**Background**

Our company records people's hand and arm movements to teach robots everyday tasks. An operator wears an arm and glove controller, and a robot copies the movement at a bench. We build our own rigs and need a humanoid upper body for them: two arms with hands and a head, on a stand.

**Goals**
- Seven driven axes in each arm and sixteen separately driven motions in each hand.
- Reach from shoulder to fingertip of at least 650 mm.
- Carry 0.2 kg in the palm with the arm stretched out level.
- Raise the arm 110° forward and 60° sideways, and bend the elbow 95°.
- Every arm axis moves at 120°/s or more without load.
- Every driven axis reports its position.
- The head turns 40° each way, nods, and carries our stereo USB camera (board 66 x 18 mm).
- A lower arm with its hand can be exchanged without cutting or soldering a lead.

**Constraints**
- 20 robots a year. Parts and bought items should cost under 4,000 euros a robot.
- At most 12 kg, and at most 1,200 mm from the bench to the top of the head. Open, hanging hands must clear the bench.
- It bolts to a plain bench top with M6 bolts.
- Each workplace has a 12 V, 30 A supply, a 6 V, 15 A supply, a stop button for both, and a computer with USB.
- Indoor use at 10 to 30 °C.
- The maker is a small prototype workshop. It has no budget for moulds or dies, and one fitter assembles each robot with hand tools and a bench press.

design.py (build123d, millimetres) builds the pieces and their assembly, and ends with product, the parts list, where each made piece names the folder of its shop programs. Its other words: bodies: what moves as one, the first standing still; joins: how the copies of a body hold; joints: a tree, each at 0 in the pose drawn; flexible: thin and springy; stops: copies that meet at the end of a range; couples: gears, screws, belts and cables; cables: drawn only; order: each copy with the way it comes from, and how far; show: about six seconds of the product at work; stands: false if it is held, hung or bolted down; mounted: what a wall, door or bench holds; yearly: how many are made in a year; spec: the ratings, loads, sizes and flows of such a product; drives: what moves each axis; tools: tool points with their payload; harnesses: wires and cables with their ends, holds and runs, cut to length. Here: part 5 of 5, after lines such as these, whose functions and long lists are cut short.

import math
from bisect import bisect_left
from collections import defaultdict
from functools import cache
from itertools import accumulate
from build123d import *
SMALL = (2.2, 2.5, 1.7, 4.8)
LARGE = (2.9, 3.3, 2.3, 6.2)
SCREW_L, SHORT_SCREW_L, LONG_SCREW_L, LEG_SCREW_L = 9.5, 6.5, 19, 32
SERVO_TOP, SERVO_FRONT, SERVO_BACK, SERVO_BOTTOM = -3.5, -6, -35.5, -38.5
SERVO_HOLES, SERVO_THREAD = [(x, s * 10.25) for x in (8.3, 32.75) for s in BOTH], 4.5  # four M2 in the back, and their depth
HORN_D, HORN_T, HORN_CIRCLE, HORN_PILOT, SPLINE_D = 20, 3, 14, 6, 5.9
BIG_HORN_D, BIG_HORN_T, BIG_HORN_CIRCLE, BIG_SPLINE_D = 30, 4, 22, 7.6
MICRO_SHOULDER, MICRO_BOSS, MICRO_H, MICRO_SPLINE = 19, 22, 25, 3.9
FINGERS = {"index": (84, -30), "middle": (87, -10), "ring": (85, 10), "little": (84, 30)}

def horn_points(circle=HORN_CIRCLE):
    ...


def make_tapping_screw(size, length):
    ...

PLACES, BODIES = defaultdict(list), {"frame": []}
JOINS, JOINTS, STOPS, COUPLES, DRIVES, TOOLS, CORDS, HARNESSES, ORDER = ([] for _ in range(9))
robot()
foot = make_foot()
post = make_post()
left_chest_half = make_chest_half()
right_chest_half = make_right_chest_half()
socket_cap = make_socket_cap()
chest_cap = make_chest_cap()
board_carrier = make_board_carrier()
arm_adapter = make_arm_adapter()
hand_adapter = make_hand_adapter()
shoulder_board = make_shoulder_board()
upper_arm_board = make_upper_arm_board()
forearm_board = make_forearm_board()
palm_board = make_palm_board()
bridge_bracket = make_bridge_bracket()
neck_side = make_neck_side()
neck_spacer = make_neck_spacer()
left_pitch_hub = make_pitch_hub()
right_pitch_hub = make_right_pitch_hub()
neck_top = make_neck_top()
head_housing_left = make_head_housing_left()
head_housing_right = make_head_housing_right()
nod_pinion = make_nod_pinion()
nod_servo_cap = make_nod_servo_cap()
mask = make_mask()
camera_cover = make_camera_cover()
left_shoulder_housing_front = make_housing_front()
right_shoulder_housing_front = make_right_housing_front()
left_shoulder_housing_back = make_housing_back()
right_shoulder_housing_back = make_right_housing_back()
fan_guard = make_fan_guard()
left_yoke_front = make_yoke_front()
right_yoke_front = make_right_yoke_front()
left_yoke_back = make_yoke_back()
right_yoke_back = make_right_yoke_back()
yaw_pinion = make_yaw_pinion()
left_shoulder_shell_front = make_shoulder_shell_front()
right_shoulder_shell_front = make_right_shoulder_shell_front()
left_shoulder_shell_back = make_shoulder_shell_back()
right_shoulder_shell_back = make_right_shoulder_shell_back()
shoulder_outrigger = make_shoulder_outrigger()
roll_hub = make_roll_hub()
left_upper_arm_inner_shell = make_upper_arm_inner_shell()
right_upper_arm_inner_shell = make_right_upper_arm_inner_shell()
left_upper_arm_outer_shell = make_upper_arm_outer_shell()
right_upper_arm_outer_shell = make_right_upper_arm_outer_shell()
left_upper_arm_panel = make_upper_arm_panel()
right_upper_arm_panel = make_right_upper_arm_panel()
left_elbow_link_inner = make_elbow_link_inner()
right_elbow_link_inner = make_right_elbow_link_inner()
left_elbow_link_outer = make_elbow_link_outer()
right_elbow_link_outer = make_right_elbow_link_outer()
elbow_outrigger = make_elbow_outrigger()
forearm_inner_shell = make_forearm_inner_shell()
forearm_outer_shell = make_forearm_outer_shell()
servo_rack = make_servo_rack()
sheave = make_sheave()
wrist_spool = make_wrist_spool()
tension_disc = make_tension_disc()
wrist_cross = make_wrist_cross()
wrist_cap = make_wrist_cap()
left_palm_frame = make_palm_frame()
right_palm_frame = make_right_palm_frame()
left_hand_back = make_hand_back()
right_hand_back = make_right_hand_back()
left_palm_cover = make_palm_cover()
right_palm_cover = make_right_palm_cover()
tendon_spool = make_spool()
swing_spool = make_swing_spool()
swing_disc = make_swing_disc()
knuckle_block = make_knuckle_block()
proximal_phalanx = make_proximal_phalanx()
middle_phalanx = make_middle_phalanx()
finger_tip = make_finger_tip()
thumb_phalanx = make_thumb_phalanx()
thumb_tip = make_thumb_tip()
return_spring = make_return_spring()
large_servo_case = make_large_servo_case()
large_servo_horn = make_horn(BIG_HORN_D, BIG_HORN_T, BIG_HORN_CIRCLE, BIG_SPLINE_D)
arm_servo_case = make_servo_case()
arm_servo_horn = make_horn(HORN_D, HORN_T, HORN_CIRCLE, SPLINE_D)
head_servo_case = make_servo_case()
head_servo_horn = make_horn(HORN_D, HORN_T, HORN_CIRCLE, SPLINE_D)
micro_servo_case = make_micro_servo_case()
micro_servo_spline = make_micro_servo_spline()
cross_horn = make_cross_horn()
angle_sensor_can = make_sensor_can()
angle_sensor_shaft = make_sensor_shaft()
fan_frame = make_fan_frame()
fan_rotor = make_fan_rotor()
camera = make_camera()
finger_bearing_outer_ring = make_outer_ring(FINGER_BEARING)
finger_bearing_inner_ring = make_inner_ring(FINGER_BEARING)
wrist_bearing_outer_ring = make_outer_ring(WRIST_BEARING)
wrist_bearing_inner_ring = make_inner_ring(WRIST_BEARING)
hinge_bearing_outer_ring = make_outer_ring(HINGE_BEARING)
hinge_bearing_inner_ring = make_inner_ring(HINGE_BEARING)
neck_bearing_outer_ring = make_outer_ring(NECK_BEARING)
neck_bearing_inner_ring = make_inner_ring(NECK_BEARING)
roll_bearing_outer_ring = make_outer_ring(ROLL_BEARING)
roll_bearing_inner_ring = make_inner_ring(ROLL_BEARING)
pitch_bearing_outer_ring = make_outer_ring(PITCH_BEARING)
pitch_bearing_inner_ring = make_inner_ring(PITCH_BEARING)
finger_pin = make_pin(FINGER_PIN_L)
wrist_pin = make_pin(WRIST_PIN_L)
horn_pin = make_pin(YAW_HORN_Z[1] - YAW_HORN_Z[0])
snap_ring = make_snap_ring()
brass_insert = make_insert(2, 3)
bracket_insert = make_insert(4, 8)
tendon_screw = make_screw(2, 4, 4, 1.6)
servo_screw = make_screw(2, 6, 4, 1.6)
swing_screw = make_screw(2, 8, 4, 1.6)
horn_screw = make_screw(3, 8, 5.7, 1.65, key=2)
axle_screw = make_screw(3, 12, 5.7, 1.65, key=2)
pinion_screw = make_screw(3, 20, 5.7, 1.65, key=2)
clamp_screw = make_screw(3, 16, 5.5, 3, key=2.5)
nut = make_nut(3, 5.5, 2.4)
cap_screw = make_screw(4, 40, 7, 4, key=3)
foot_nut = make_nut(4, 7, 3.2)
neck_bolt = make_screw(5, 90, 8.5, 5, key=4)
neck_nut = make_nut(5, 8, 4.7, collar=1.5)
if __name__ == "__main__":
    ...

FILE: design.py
    small_screw = make_tapping_screw(SMALL, SCREW_L)
    short_screw = make_tapping_screw(SMALL, SHORT_SCREW_L)
    shell_screw = make_tapping_screw(LARGE, SCREW_L)
    leg_screw = make_tapping_screw(LARGE, LEG_SCREW_L)
    long_screw = make_tapping_screw(LARGE, LONG_SCREW_L)
    assembly = Compound(children=[
        *[place * foot for place in PLACES["Foot"]],  # Foot
        *[place * post for place in PLACES["Post"]],  # Post
        PLACES["Left chest half"][0] * left_chest_half,  # Left chest half-1
        PLACES["Right chest half"][0] * right_chest_half,  # Right chest half-1
        *[place * socket_cap for place in PLACES["Socket cap"]],  # Socket cap
        PLACES["Chest cap"][0] * chest_cap,  # Chest cap-1
        PLACES["Board carrier"][0] * board_carrier,  # Board carrier-1
        *[place * arm_adapter for place in PLACES["Arm adapter"]],  # Arm adapter
        *[place * hand_adapter for place in PLACES["Hand adapter"]],  # Hand adapter
        *[place * shoulder_board for place in PLACES["Shoulder board"]],  # Shoulder board
        *[place * upper_arm_board for place in PLACES["Upper arm board"]],  # Upper arm board
        *[place * forearm_board for place in PLACES["Forearm board"]],  # Forearm board
        *[place * palm_board for place in PLACES["Palm board"]],  # Palm board
        PLACES["Bridge bracket"][0] * bridge_bracket,  # Bridge bracket-1
        *[place * neck_side for place in PLACES["Neck side"]],  # Neck side
        PLACES["Neck spacer"][0] * neck_spacer,  # Neck spacer-1
        PLACES["Left pitch hub"][0] * left_pitch_hub,  # Left pitch hub-1
        PLACES["Right pitch hub"][0] * right_pitch_hub,  # Right pitch hub-1
        PLACES["Neck top"][0] * neck_top,  # Neck top-1
        PLACES["Head housing left"][0] * head_housing_left,  # Head housing left-1
        PLACES["Head housing right"][0] * head_housing_right,  # Head housing right-1
        PLACES["Nod pinion"][0] * nod_pinion,  # Nod pinion-1
        PLACES["Nod servo cap"][0] * nod_servo_cap,  # Nod servo cap-1
        PLACES["Mask"][0] * mask,  # Mask-1
        PLACES["Camera cover"][0] * camera_cover,  # Camera cover-1
        PLACES["Left shoulder housing front"][0] * left_shoulder_housing_front,  # Left shoulder housing front-1
        PLACES["Right shoulder housing front"][0] * right_shoulder_housing_front,  # Right shoulder housing front-1
        PLACES["Left shoulder housing back"][0] * left_shoulder_housing_back,  # Left shoulder housing back-1
        PLACES["Right shoulder housing back"][0] * right_shoulder_housing_back,  # Right shoulder housing back-1
        *[place * fan_guard for place in PLACES["Fan guard"]],  # Fan guard
        PLACES["Left yoke front"][0] * left_yoke_front,  # Left yoke front-1
        PLACES["Right yoke front"][0] * right_yoke_front,  # Right yoke front-1
        PLACES["Left yoke back"][0] * left_yoke_back,  # Left yoke back-1
        PLACES["Right yoke back"][0] * right_yoke_back,  # Right yoke back-1
        *[place * yaw_pinion for place in PLACES["Yaw pinion"]],  # Yaw pinion
        PLACES["Left shoulder shell front"][0] * left_shoulder_shell_front,  # Left shoulder shell front-1
        PLACES["Right shoulder shell front"][0] * right_shoulder_shell_front,  # Right shoulder shell front-1
        PLACES["Left shoulder shell back"][0] * left_shoulder_shell_back,  # Left shoulder shell back-1
        PLACES["Right shoulder shell back"][0] * right_shoulder_shell_back,  # Right shoulder shell back-1
        *[place * shoulder_outrigger for place in PLACES["Shoulder outrigger"]],  # Shoulder outrigger
        *[place * roll_hub for place in PLACES["Roll hub"]],  # Roll hub
        PLACES["Left upper arm inner shell"][0] * left_upper_arm_inner_shell,  # Left upper arm inner shell-1
        PLACES["Right upper arm inner shell"][0] * right_upper_arm_inner_shell,  # Right upper arm inner shell-1
        PLACES["Left upper arm outer shell"][0] * left_upper_arm_outer_shell,  # Left upper arm outer shell-1
        PLACES["Right upper arm outer shell"][0] * right_upper_arm_outer_shell,  # Right upper arm outer shell-1
        PLACES["Left upper arm panel"][0] * left_upper_arm_panel,  # Left upper arm panel-1
        PLACES["Right upper arm panel"][0] * right_upper_arm_panel,  # Right upper arm panel-1
        PLACES["Left elbow link inner"][0] * left_elbow_link_inner,  # Left elbow link inner-1
        PLACES["Right elbow link inner"][0] * right_elbow_link_inner,  # Right elbow link inner-1
        PLACES["Left elbow link outer"][0] * left_elbow_link_outer,  # Left elbow link outer-1
        PLACES["Right elbow link outer"][0] * right_elbow_link_outer,  # Right elbow link outer-1
        *[place * elbow_outrigger for place in PLACES["Elbow outrigger"]],  # Elbow outrigger
        *[place * forearm_inner_shell for place in PLACES["Forearm inner shell"]],  # Forearm inner shell
        *[place * forearm_outer_shell for place in PLACES["Forearm outer shell"]],  # Forearm outer shell
        *[place * servo_rack for place in PLACES["Servo rack"]],  # Servo rack
        *[place * sheave for place in PLACES["Sheave"]],  # Sheave
        *[place * wrist_spool for place in PLACES["Wrist spool"]],  # Wrist spool
        *[place * tension_disc for place in PLACES["Tension disc"]],  # Tension disc
        *[place * wrist_cross for place in PLACES["Wrist cross"]],  # Wrist cross
        *[place * wrist_cap for place in PLACES["Wrist cap"]],  # Wrist cap
        PLACES["Left palm frame"][0] * left_palm_frame,  # Left palm frame-1
        PLACES["Right palm frame"][0] * right_palm_frame,  # Right palm frame-1
        PLACES["Left hand back"][0] * left_hand_back,  # Left hand back-1
        PLACES["Right hand back"][0] * right_hand_back,  # Right hand back-1
        PLACES["Left palm cover"][0] * left_palm_cover,  # Left palm cover-1
        PLACES["Right palm cover"][0] * right_palm_cover,  # Right palm cover-1
        *[place * tendon_spool for place in PLACES["Tendon spool"]],  # Tendon spool
        *[place * swing_spool for place in PLACES["Swing spool"]],  # Swing spool
        *[place * swing_disc for place in PLACES["Swing disc"]],  # Swing disc
        *[place * knuckle_block for place in PLACES["Knuckle block"]],  # Knuckle block
        *[place * proximal_phalanx for place in PLACES["Proximal phalanx"]],  # Proximal phalanx
        *[place * middle_phalanx for place in PLACES["Middle phalanx"]],  # Middle phalanx
        *[place * finger_tip for place in PLACES["Finger tip"]],  # Finger tip
        *[place * thumb_phalanx for place in PLACES["Thumb phalanx"]],  # Thumb phalanx
        *[place * thumb_tip for place in PLACES["Thumb tip"]],  # Thumb tip
        *[place * return_spring for place in PLACES["Return spring"]],  # Return spring
        *[place * large_servo_case for place in PLACES["Large servo case"]],  # Large servo case
        *[place * large_servo_horn for place in PLACES["Large servo horn"]],  # Large servo horn
        *[place * arm_servo_case for place in PLACES["Arm servo case"]],  # Arm servo case
        *[place * arm_servo_horn for place in PLACES["Arm servo horn"]],  # Arm servo horn
        *[place * head_servo_case for place in PLACES["Head servo case"]],  # Head servo case
        *[place * head_servo_horn for place in PLACES["Head servo horn"]],  # Head servo horn
        *[place * micro_servo_case for place in PLACES["Micro servo case"]],  # Micro servo case
        *[place * micro_servo_spline for place in PLACES["Micro servo spline"]],  # Micro servo spline
        *[place * cross_horn for place in PLACES["Cross horn"]],  # Cross horn
        *[place * angle_sensor_can for place in PLACES["Angle sensor can"]],  # Angle sensor can
        *[place * angle_sensor_shaft for place in PLACES["Angle sensor shaft"]],  # Angle sensor shaft
        *[place * fan_frame for place in PLACES["Fan frame"]],  # Fan frame
        *[place * fan_rotor for place in PLACES["Fan rotor"]],  # Fan rotor
        PLACES["Camera"][0] * camera,  # Camera-1
        *[place * finger_bearing_outer_ring for place in PLACES["Finger bearing outer ring"]],  # Finger bearing outer ring
        *[place * finger_bearing_inner_ring for place in PLACES["Finger bearing inner ring"]],  # Finger bearing inner ring
        *[place * wrist_bearing_outer_ring for place in PLACES["Wrist bearing outer ring"]],  # Wrist bearing outer ring
        *[place * wrist_bearing_inner_ring for place in PLACES["Wrist bearing inner ring"]],  # Wrist bearing inner ring
        *[place * hinge_bearing_outer_ring for place in PLACES["Hinge bearing outer ring"]],  # Hinge bearing outer ring
        *[place * hinge_bearing_inner_ring for place in PLACES["Hinge bearing inner ring"]],  # Hinge bearing inner ring
        PLACES["Neck bearing outer ring"][0] * neck_bearing_outer_ring,  # Neck bearing outer ring-1
        PLACES["Neck bearing inner ring"][0] * neck_bearing_inner_ring,  # Neck bearing inner ring-1
        *[place * roll_bearing_outer_ring for place in PLACES["Roll bearing outer ring"]],  # Roll bearing outer ring
        *[place * roll_bearing_inner_ring for place in PLACES["Roll bearing inner ring"]],  # Roll bearing inner ring
        *[place * pitch_bearing_outer_ring for place in PLACES["Pitch bearing outer ring"]],  # Pitch bearing outer ring
        *[place * pitch_bearing_inner_ring for place in PLACES["Pitch bearing inner ring"]],  # Pitch bearing inner ring
        *[place * finger_pin for place in PLACES["Finger pin"]],  # Finger pin
        *[place * wrist_pin for place in PLACES["Wrist pin"]],  # Wrist pin
        *[place * horn_pin for place in PLACES["Horn pin"]],  # Horn pin
        *[place * snap_ring for place in PLACES["Snap ring"]],  # Snap ring
        *[place * brass_insert for place in PLACES["Brass insert"]],  # Brass insert
        *[place * bracket_insert for place in PLACES["Bracket insert"]],  # Bracket insert
        *[place * tendon_screw for place in PLACES["Tendon screw"]],  # Tendon screw
        *[place * servo_screw for place in PLACES["Servo screw"]],  # Servo screw
        *[place * swing_screw for place in PLACES["Swing screw"]],  # Swing screw
        *[place * horn_screw for place in PLACES["Horn screw"]],  # Horn screw
        *[place * axle_screw for place in PLACES["Axle screw"]],  # Axle screw
        *[place * pinion_screw for place in PLACES["Pinion screw"]],  # Pinion screw
        *[place * clamp_screw for place in PLACES["Clamp screw"]],  # Clamp screw
        *[place * nut for place in PLACES["Nut"]],  # Nut
        *[place * cap_screw for place in PLACES["Cap screw"]],  # Cap screw
        *[place * foot_nut for place in PLACES["Foot nut"]],  # Foot nut
        PLACES["Neck bolt"][0] * neck_bolt,  # Neck bolt-1
        PLACES["Neck nut"][0] * neck_nut,  # Neck nut-1
        *[place * small_screw for place in PLACES["Small screw"]],  # Small screw
        *[place * short_screw for place in PLACES["Short screw"]],  # Short screw
        *[place * shell_screw for place in PLACES["Shell screw"]],  # Shell screw
        *[place * leg_screw for place in PLACES["Leg screw"]],  # Leg screw
        *[place * long_screw for place in PLACES["Long screw"]],  # Long screw
    ])

BLACK, RED, WHITE = "#34323a plastic", "#d3122a plastic", "white plastic"
RING_STEEL = {"material": "bearing steel", "finish": "ground steel"}
LARGE_SERVO_NAME = "brushless TTL bus servo 62 x 34 x 47, 12 V, 8.3 N m, 12-bit magnetic encoder"
MEDIUM_SERVO_NAME = "TTL bus servo STS3250, 12 V, 4.9 N m, 12-bit magnetic encoder"
HEAD_SERVO_NAME = "TTL bus servo STS3215, 12 V, 2.9 N m, 12-bit magnetic encoder"
MICRO_SERVO_NAME = "micro TTL bus servo 23 x 12 x 25, 6 V, 0.23 N m, with potentiometer"
SENSOR_NAME = "magnetic angle sensor 22 x 8 for the TTL servo bus, 12 V, 12 bits, 6 mm D shaft"
FAN_NAME = "axial fan 30 x 30 x 10, 12 V, 7 m3/h"


def grasp(side, angle):
    fingers = {f"{side} {name} {joint}": angle for name in FINGERS for joint in ("knuckle", "curl")}
    return {**fingers, f"{side} thumb base": -angle / 3, f"{side} thumb middle": angle / 4, f"{side} thumb tip": angle / 2}


def horn_threads(circle, depth):
    return [{"male": False, "d": 3, "pitch": 0.5, "from": [x, y, 0], "to": [x, y, -depth]} for x, y in horn_points(circle)]


product = {
    "name": "HOPE humanoid robot: two arms with tendon hands and a head on a two-post stand",
    "yearly": 20,
    "pieces": {
        "Foot": {"folder": "foot", "material": "PLA", "finish": RED},
        "Post": {"folder": "post", "material": "stainless steel 304", "finish": "chrome"},  # polished, not plated
        "Left chest half": {"folder": "chest_half", "material": "PLA", "finish": BLACK},
        "Right chest half": {"folder": "right_chest_half", "material": "PLA", "finish": BLACK},
        "Socket cap": {"folder": "socket_cap", "material": "PLA", "finish": BLACK},
        "Chest cap": {"folder": "chest_cap", "material": "PLA", "finish": BLACK},
        "Board carrier": {"folder": "board_carrier", "material": "PLA", "finish": BLACK},
        "Arm adapter": {"folder": "arm_adapter", "material": "FR4", "finish": "green plastic"},
        "Hand adapter": {"folder": "hand_adapter", "material": "FR4", "finish": "green plastic"},
        "Shoulder board": {"folder": "shoulder_board", "material": "FR4", "finish": "green plastic"},
        "Upper arm board": {"folder": "upper_arm_board", "material": "FR4", "finish": "green plastic"},
        "Forearm board": {"folder": "forearm_board", "material": "FR4", "finish": "green plastic"},
        "Palm board": {"folder": "palm_board", "material": "FR4", "finish": "green plastic"},
        "Bridge bracket": {"folder": "bridge_bracket", "material": "PLA", "finish": RED},
        "Neck side": {"folder": "neck_side", "material": "PLA", "finish": BLACK},
        "Neck spacer": {"folder": "neck_spacer", "material": "PLA", "finish": BLACK},
        "Left pitch hub": {"folder": "pitch_hub", "material": "PETG", "finish": BLACK},
        "Right pitch hub": {"folder": "right_pitch_hub", "material": "PETG", "finish": BLACK},
        "Neck top": {"folder": "neck_top", "material": "PLA", "finish": BLACK},
        "Head housing left": {"folder": "head_housing_left", "material": "PLA", "finish": BLACK},
        "Head housing right": {"folder": "head_housing_right", "material": "PLA", "finish": BLACK},
        "Nod pinion": {"folder": "nod_pinion", "material": "PA12", "finish": BLACK},
        "Nod servo cap": {"folder": "nod_servo_cap", "material": "PA12", "finish": BLACK},
        "Mask": {"folder": "mask", "material": "PA12", "finish": BLACK},
        "Camera cover": {"folder": "camera_cover", "material": "PLA", "finish": BLACK},
        "Left shoulder housing front": {"folder": "housing_front", "material": "PETG", "finish": BLACK},
        "Right shoulder housing front": {"folder": "right_housing_front", "material": "PETG", "finish": BLACK},
        "Left shoulder housing back": {"folder": "housing_back", "material": "PETG", "finish": BLACK},
        "Right shoulder housing back": {"folder": "right_housing_back", "material": "PETG", "finish": BLACK},
        "Fan guard": {"folder": "fan_guard", "material": "PLA", "finish": BLACK},
        "Left yoke front": {"folder": "yoke_front", "material": "PETG", "finish": BLACK},
        "Right yoke front": {"folder": "right_yoke_front", "material": "PETG", "finish": BLACK},
        "Left yoke back": {"folder": "yoke_back", "material": "PETG", "finish": BLACK},
        "Right yoke back": {"folder": "right_yoke_back", "material": "PETG", "finish": BLACK},
        "Yaw pinion": {"folder": "yaw_pinion", "material": "PA12", "finish": BLACK},
        "Left shoulder shell front": {"folder": "shoulder_shell_front", "material": "PETG", "finish": BLACK},
        "Right shoulder shell front": {"folder": "right_shoulder_shell_front", "material": "PETG", "finish": BLACK},
        "Left shoulder shell back": {"folder": "shoulder_shell_back", "material": "PETG", "finish": BLACK},
        "Right shoulder shell back": {"folder": "right_shoulder_shell_back", "material": "PETG", "finish": BLACK},
        "Shoulder outrigger": {"folder": "shoulder_outrigger", "material": "PLA", "finish": BLACK},
        "Roll hub": {"folder": "roll_hub", "material": "acetal (POM)", "finish": BLACK},
        "Left upper arm inner shell": {"folder": "upper_arm_inner_shell", "material": "PLA", "finish": BLACK},
        "Right upper arm inner shell": {"folder": "right_upper_arm_inner_shell", "material": "PLA", "finish": BLACK},
        "Left upper arm outer shell": {"folder": "upper_arm_outer_shell", "material": "PLA", "finish": BLACK},
        "Right upper arm outer shell": {"folder": "right_upper_arm_outer_shell", "material": "PLA", "finish": BLACK},
        "Left upper arm panel": {"folder": "upper_arm_panel", "material": "PLA", "finish": RED},
        "Right upper arm panel": {"folder": "right_upper_arm_panel", "material": "PLA", "finish": RED},
        "Left elbow link inner": {"folder": "elbow_link_inner", "material": "PETG", "finish": BLACK},
        "Right elbow link inner": {"folder": "right_elbow_link_inner", "material": "PETG", "finish": BLACK},
        "Left elbow link outer": {"folder": "elbow_link_outer", "material": "PETG", "finish": BLACK},
        "Right elbow link outer": {"folder": "right_elbow_link_outer", "material": "PETG", "finish": BLACK},
        "Elbow outrigger": {"folder": "elbow_outrigger", "material": "PLA", "finish": BLACK},
        "Forearm inner shell": {"folder": "forearm_inner_shell", "material": "PLA", "finish": BLACK},
        "Forearm outer shell": {"folder": "forearm_outer_shell", "material": "PLA", "finish": BLACK},
        "Servo rack": {"folder": "servo_rack", "material": "PA12", "finish": BLACK},
        "Sheave": {"folder": "sheave", "material": "brass C360", "finish": "brass"},
        "Wrist spool": {"folder": "wrist_spool", "material": "PA12", "finish": WHITE},
        "Tension disc": {"folder": "tension_disc", "material": "PA12", "finish": WHITE},
        "Wrist cross": {"folder": "wrist_cross", "material": "PA12", "finish": BLACK},
        "Wrist cap": {"folder": "wrist_cap", "material": "PA12", "finish": BLACK},
        "Left palm frame": {"folder": "palm_frame", "material": "PA12", "finish": BLACK},
        "Right palm frame": {"folder": "right_palm_frame", "material": "PA12", "finish": BLACK},
        "Left hand back": {"folder": "hand_back", "material": "PA12", "finish": BLACK},
        "Right hand back": {"folder": "right_hand_back", "material": "PA12", "finish": BLACK},
        "Left palm cover": {"folder": "palm_cover", "material": "PA12", "finish": BLACK},
        "Right palm cover": {"folder": "right_palm_cover", "material": "PA12", "finish": BLACK},
        "Tendon spool": {"folder": "spool", "material": "PA12", "finish": WHITE},
        "Swing spool": {"folder": "swing_spool", "material": "PA12", "finish": WHITE},
        "Swing disc": {"folder": "swing_disc", "material": "PA12", "finish": WHITE},
        "Knuckle block": {"folder": "knuckle_block", "material": "PA12", "finish": BLACK},
        "Proximal phalanx": {"folder": "proximal_phalanx", "material": "PA12", "finish": BLACK},
        "Middle phalanx": {"folder": "middle_phalanx", "material": "PA12", "finish": BLACK},
        "Finger tip": {"folder": "finger_tip", "material": "PA12", "finish": BLACK},
        "Thumb phalanx": {"folder": "thumb_phalanx", "material": "PA12", "finish": BLACK},
        "Thumb tip": {"folder": "thumb_tip", "material": "PA12", "finish": BLACK},
        "Return spring": {"folder": "return_spring", "material": "spring steel", "finish": "steel"},
        "Large servo case": {"bought": LARGE_SERVO_NAME, "material": "aluminium", "finish": "#19b5ad paint", "grams": 205},
        "Large servo horn": {"bought": LARGE_SERVO_NAME, "material": "aluminium", "finish": "aluminium", "grams": 10,
                             "threads": horn_threads(BIG_HORN_CIRCLE, BIG_HORN_T)},
        "Arm servo case": {"bought": MEDIUM_SERVO_NAME, "material": "aluminium", "finish": "dark grey paint", "grams": 70.5,
                           "threads": [{"male": False, "d": 2, "pitch": 0.4, "from": [*p, SERVO_BACK], "to": [*p, SERVO_BACK + SERVO_THREAD]}
                                       for p in SERVO_HOLES]},
        "Arm servo horn": {"bought": MEDIUM_SERVO_NAME, "material": "aluminium", "finish": "aluminium", "grams": 4,
                           "threads": horn_threads(HORN_CIRCLE, HORN_T)},
        "Head servo case": {"bought": HEAD_SERVO_NAME, "material": "PA6-GF30", "finish": "grey plastic", "grams": 51},
        "Head servo horn": {"bought": HEAD_SERVO_NAME, "material": "aluminium", "finish": "aluminium", "grams": 4,
                            "threads": horn_threads(HORN_CIRCLE, HORN_T)},
        "Micro servo case": {"bought": MICRO_SERVO_NAME, "material": "PC", "finish": "black plastic", "grams": 12.4},
        "Micro servo spline": {"bought": MICRO_SERVO_NAME, "material": "brass", "finish": "brass", "grams": 0.6,
                               "threads": [{"male": False, "d": 2, "pitch": 0.4, "from": [0, 0, MICRO_H], "to": [0, 0, MICRO_H - 4]}]},
        "Cross horn": {"bought": "cross horn of 12 mm for a 3.9 mm servo spline of 20 teeth", "material": "acetal (POM)", "finish": WHITE, "grams": 0.15},
        "Angle sensor can": {"bought": SENSOR_NAME, "material": "aluminium", "finish": "steel", "grams": 6},
        "Angle sensor shaft": {"bought": SENSOR_NAME, "material": "brass", "finish": "brass", "grams": 3},
        "Fan frame": {"bought": FAN_NAME, "material": "pbt, glass-filled", "finish": "black plastic", "grams": 5.2},
        "Fan rotor": {"bought": FAN_NAME, "material": "pbt, glass-filled", "finish": "#19b5ad plastic", "grams": 3.6},
        "Camera": {"bought": "stereo USB camera module 66 x 18, 5 V 1 W", "material": "FR4", "finish": "black plastic", "grams": 18},
        "Finger bearing outer ring": {"bought": "BEARING 683"},
        "Finger bearing inner ring": {"bought": "BEARING 683"},
        "Wrist bearing outer ring": {"bought": "BEARING 623"},
        "Wrist bearing inner ring": {"bought": "BEARING 623"},
        "Hinge bearing outer ring": {"bought": "BEARING 6802"},
        "Hinge bearing inner ring": {"bought": "BEARING 6802"},
        "Neck bearing outer ring": {"bought": "thin section bearing 30 x 42 x 7, radial, 2.9 kN", **RING_STEEL, "grams": 14.5},
        "Neck bearing inner ring": {"bought": "thin section bearing 30 x 42 x 7, radial, 2.9 kN", **RING_STEEL, "grams": 10.5},
        "Roll bearing outer ring": {"bought": "thin section bearing 40 x 52 x 7, radial, 3.4 kN", **RING_STEEL, "grams": 18.6},
        "Roll bearing inner ring": {"bought": "thin section bearing 40 x 52 x 7, radial, 3.4 kN", **RING_STEEL, "grams": 13.3},
        "Pitch bearing outer ring": {"bought": "thin section bearing 60 x 78 x 10, radial, 11.4 kN", **RING_STEEL, "grams": 60},
        "Pitch bearing inner ring": {"bought": "thin section bearing 60 x 78 x 10, radial, 11.4 kN", **RING_STEEL, "grams": 43},
        "Finger pin": {"bought": "ISO2338 3x14"},
        "Wrist pin": {"bought": "ISO2338 3x10"},
        "Horn pin": {"bought": "ISO2338 3x8"},
        "Snap ring": {"bought": "snap ring SW 40 for shafts, 2.3 x 1.5", "material": "spring steel", "finish": "blackened steel", "flexible": True,
                      "grams": 3.4},
        "Brass insert": {"bought": "INSERT M2x3"},
        "Bracket insert": {"bought": "INSERT M4x8"},
        "Tendon screw": {"bought": "ISO7045 M2x4"},
        "Servo screw": {"bought": "ISO7045 M2x6"},
        "Swing screw": {"bought": "ISO7045 M2x8"},
        "Horn screw": {"bought": "ISO7380 M3x8"},
        "Axle screw": {"bought": "ISO7380 M3x12"},
        "Pinion screw": {"bought": "ISO7380 M3x20"},
        "Clamp screw": {"bought": "ISO4762 M3x16"},
        "Nut": {"bought": "ISO4032 M3"},
        "Cap screw": {"bought": "ISO4762 M4x40"},
        "Foot nut": {"bought": "ISO4032 M4"},
        "Neck bolt": {"bought": "ISO4762 M5x90"},
        "Neck nut": {"bought": "ISO7040 M5"},
        "Small screw": {"bought": "TAPPING 2.2x9.5"},
        "Short screw": {"bought": "TAPPING 2.2x6.5"},
        "Shell screw": {"bought": "TAPPING 2.9x9.5"},
        "Leg screw": {"bought": "TAPPING 2.9x32"},
        "Long screw": {"bought": "TAPPING 2.9x19"},
    },
    "bodies": BODIES,
    # Pin holes, and the bearing seats in fingers, palms, shoulder shells and upper arms, are reamed.
    # The roll hubs are milled from solid; the yaw, elbow, neck and nod bearings are bonded on their journals. The wrist's sheaves are greased.
    # A finger's pin is pressed in with the far inner ring on an anvil, and a slotted shim under the tongue; then a flat punch on both rings
    # presses the near bearing onto it, with the anvil under the pin's end. A wrist yaw pin is pressed into its loose bearing on a hollow anvil,
    # then by its end into its plate; the plate presses the bearing into the palm's lug through a slotted shim on the outer ring.
    "joins": JOINS,
    "joints": JOINTS,
    "stops": STOPS,
    # A spool follows one joint, though knuckle and spread share two spools and a tendon also moves with each joint it passes
    "couples": COUPLES,
    "drives": DRIVES,  # speeds are without load: a stretched arm has to be run up gently
    "tools": TOOLS,
    # Rails. The supplies (12 V 30 A, 6 V 15 A), a slow fuse at the start of each pair, and the stop button that cuts both stand off the robot.
    #   12 V, 11.5 A a side at lasting torque: 12 A fuse, AWG16 pair in braid up the post to the XT30 of the arm adapter
    #   6 V, 5.3 A a side: 10 A fuse, AWG16 pair in braid up the post to the JST VH of the hand adapter
    #   5 V, 0.2 A: the computer's USB ports, for the camera
    # Each servo has its driver, position sensor and torque limit inside. None has a brake: without power the arms sink.
    # Stalled, a large servo takes 7.9 A, a medium one 4.2 and a micro one 1, until it cuts out after 2 s; the slow fuses pass that.
    #   shoulder pitch servo: arm adapter J4 (6.3 A), pitch lead
    #   shoulder yaw servo with its sensor, shoulder roll servo: arm adapter J3 (8 A), AWG18 trunk, shoulder board (3 A each), AWG22 leads
    #   elbow, forearm roll, wrist yaw and pitch servos: the trunk's end, upper arm board (3 A each, 0.5 A for the elbow's sensor), AWG24 leads
    #   8 micro servos in the forearm: hand adapter J3 (8 A), hand trunk, hand lead, forearm board (0.5 A each, resetting)
    #   8 micro servos in the palm: forearm board J10 (3 A), palm lead, palm board (0.5 A each, resetting)
    #   head pan and nod servos: J5 of the left arm adapter (3 A), pan lead and nod lead
    #   shoulder fan: arm adapter J6 (0.5 A), fan lead
    #   stereo camera: the computer, camera cable
    "harnesses": HARNESSES,  # a lead through several links is laid as each one closes; "after" names the first
    # Tendons, wrist cords and guide tubes. They are threaded before the covers go on; the turns on the spools are left out
    "cables": CORDS,
    "order": ORDER,
    "show": [
        {"move": {"left shoulder pitch": 15, "left shoulder yaw": 20, "left shoulder roll": 25, "left elbow": 60, "left forearm roll": -50,
                  "left wrist pitch": -20,
                  "left wrist yaw": -15, "right shoulder pitch": -10, "right elbow": 70, "right forearm roll": -40, "head pan": 25},
         "seconds": 1.7},
        {"move": {**grasp("left", 40), **grasp("right", 40), "left wrist pitch": 25, "right wrist pitch": 30, "right wrist yaw": -15,
                  "head nod": 12}, "seconds": 1},
        {"move": {"left shoulder pitch": -15, "left shoulder yaw": 0, "left elbow": 45, "left forearm roll": 30, "right shoulder pitch": 35,
                  "right shoulder yaw": 25,
                  "right shoulder roll": 30, "right elbow": 45, "head pan": -25, "head nod": 0}, "seconds": 1.8},
        {"move": {**grasp("left", 0), **grasp("right", 0)}, "seconds": 0.8},
        {"move": {entry["joint"]: 0 for entry in DRIVES}, "seconds": 1.6},
    ],
    "stands": False,
    "mounted": ["Foot-1", "Foot-2"],
    "spec": {"grams": 10000, "volts": 12},
}
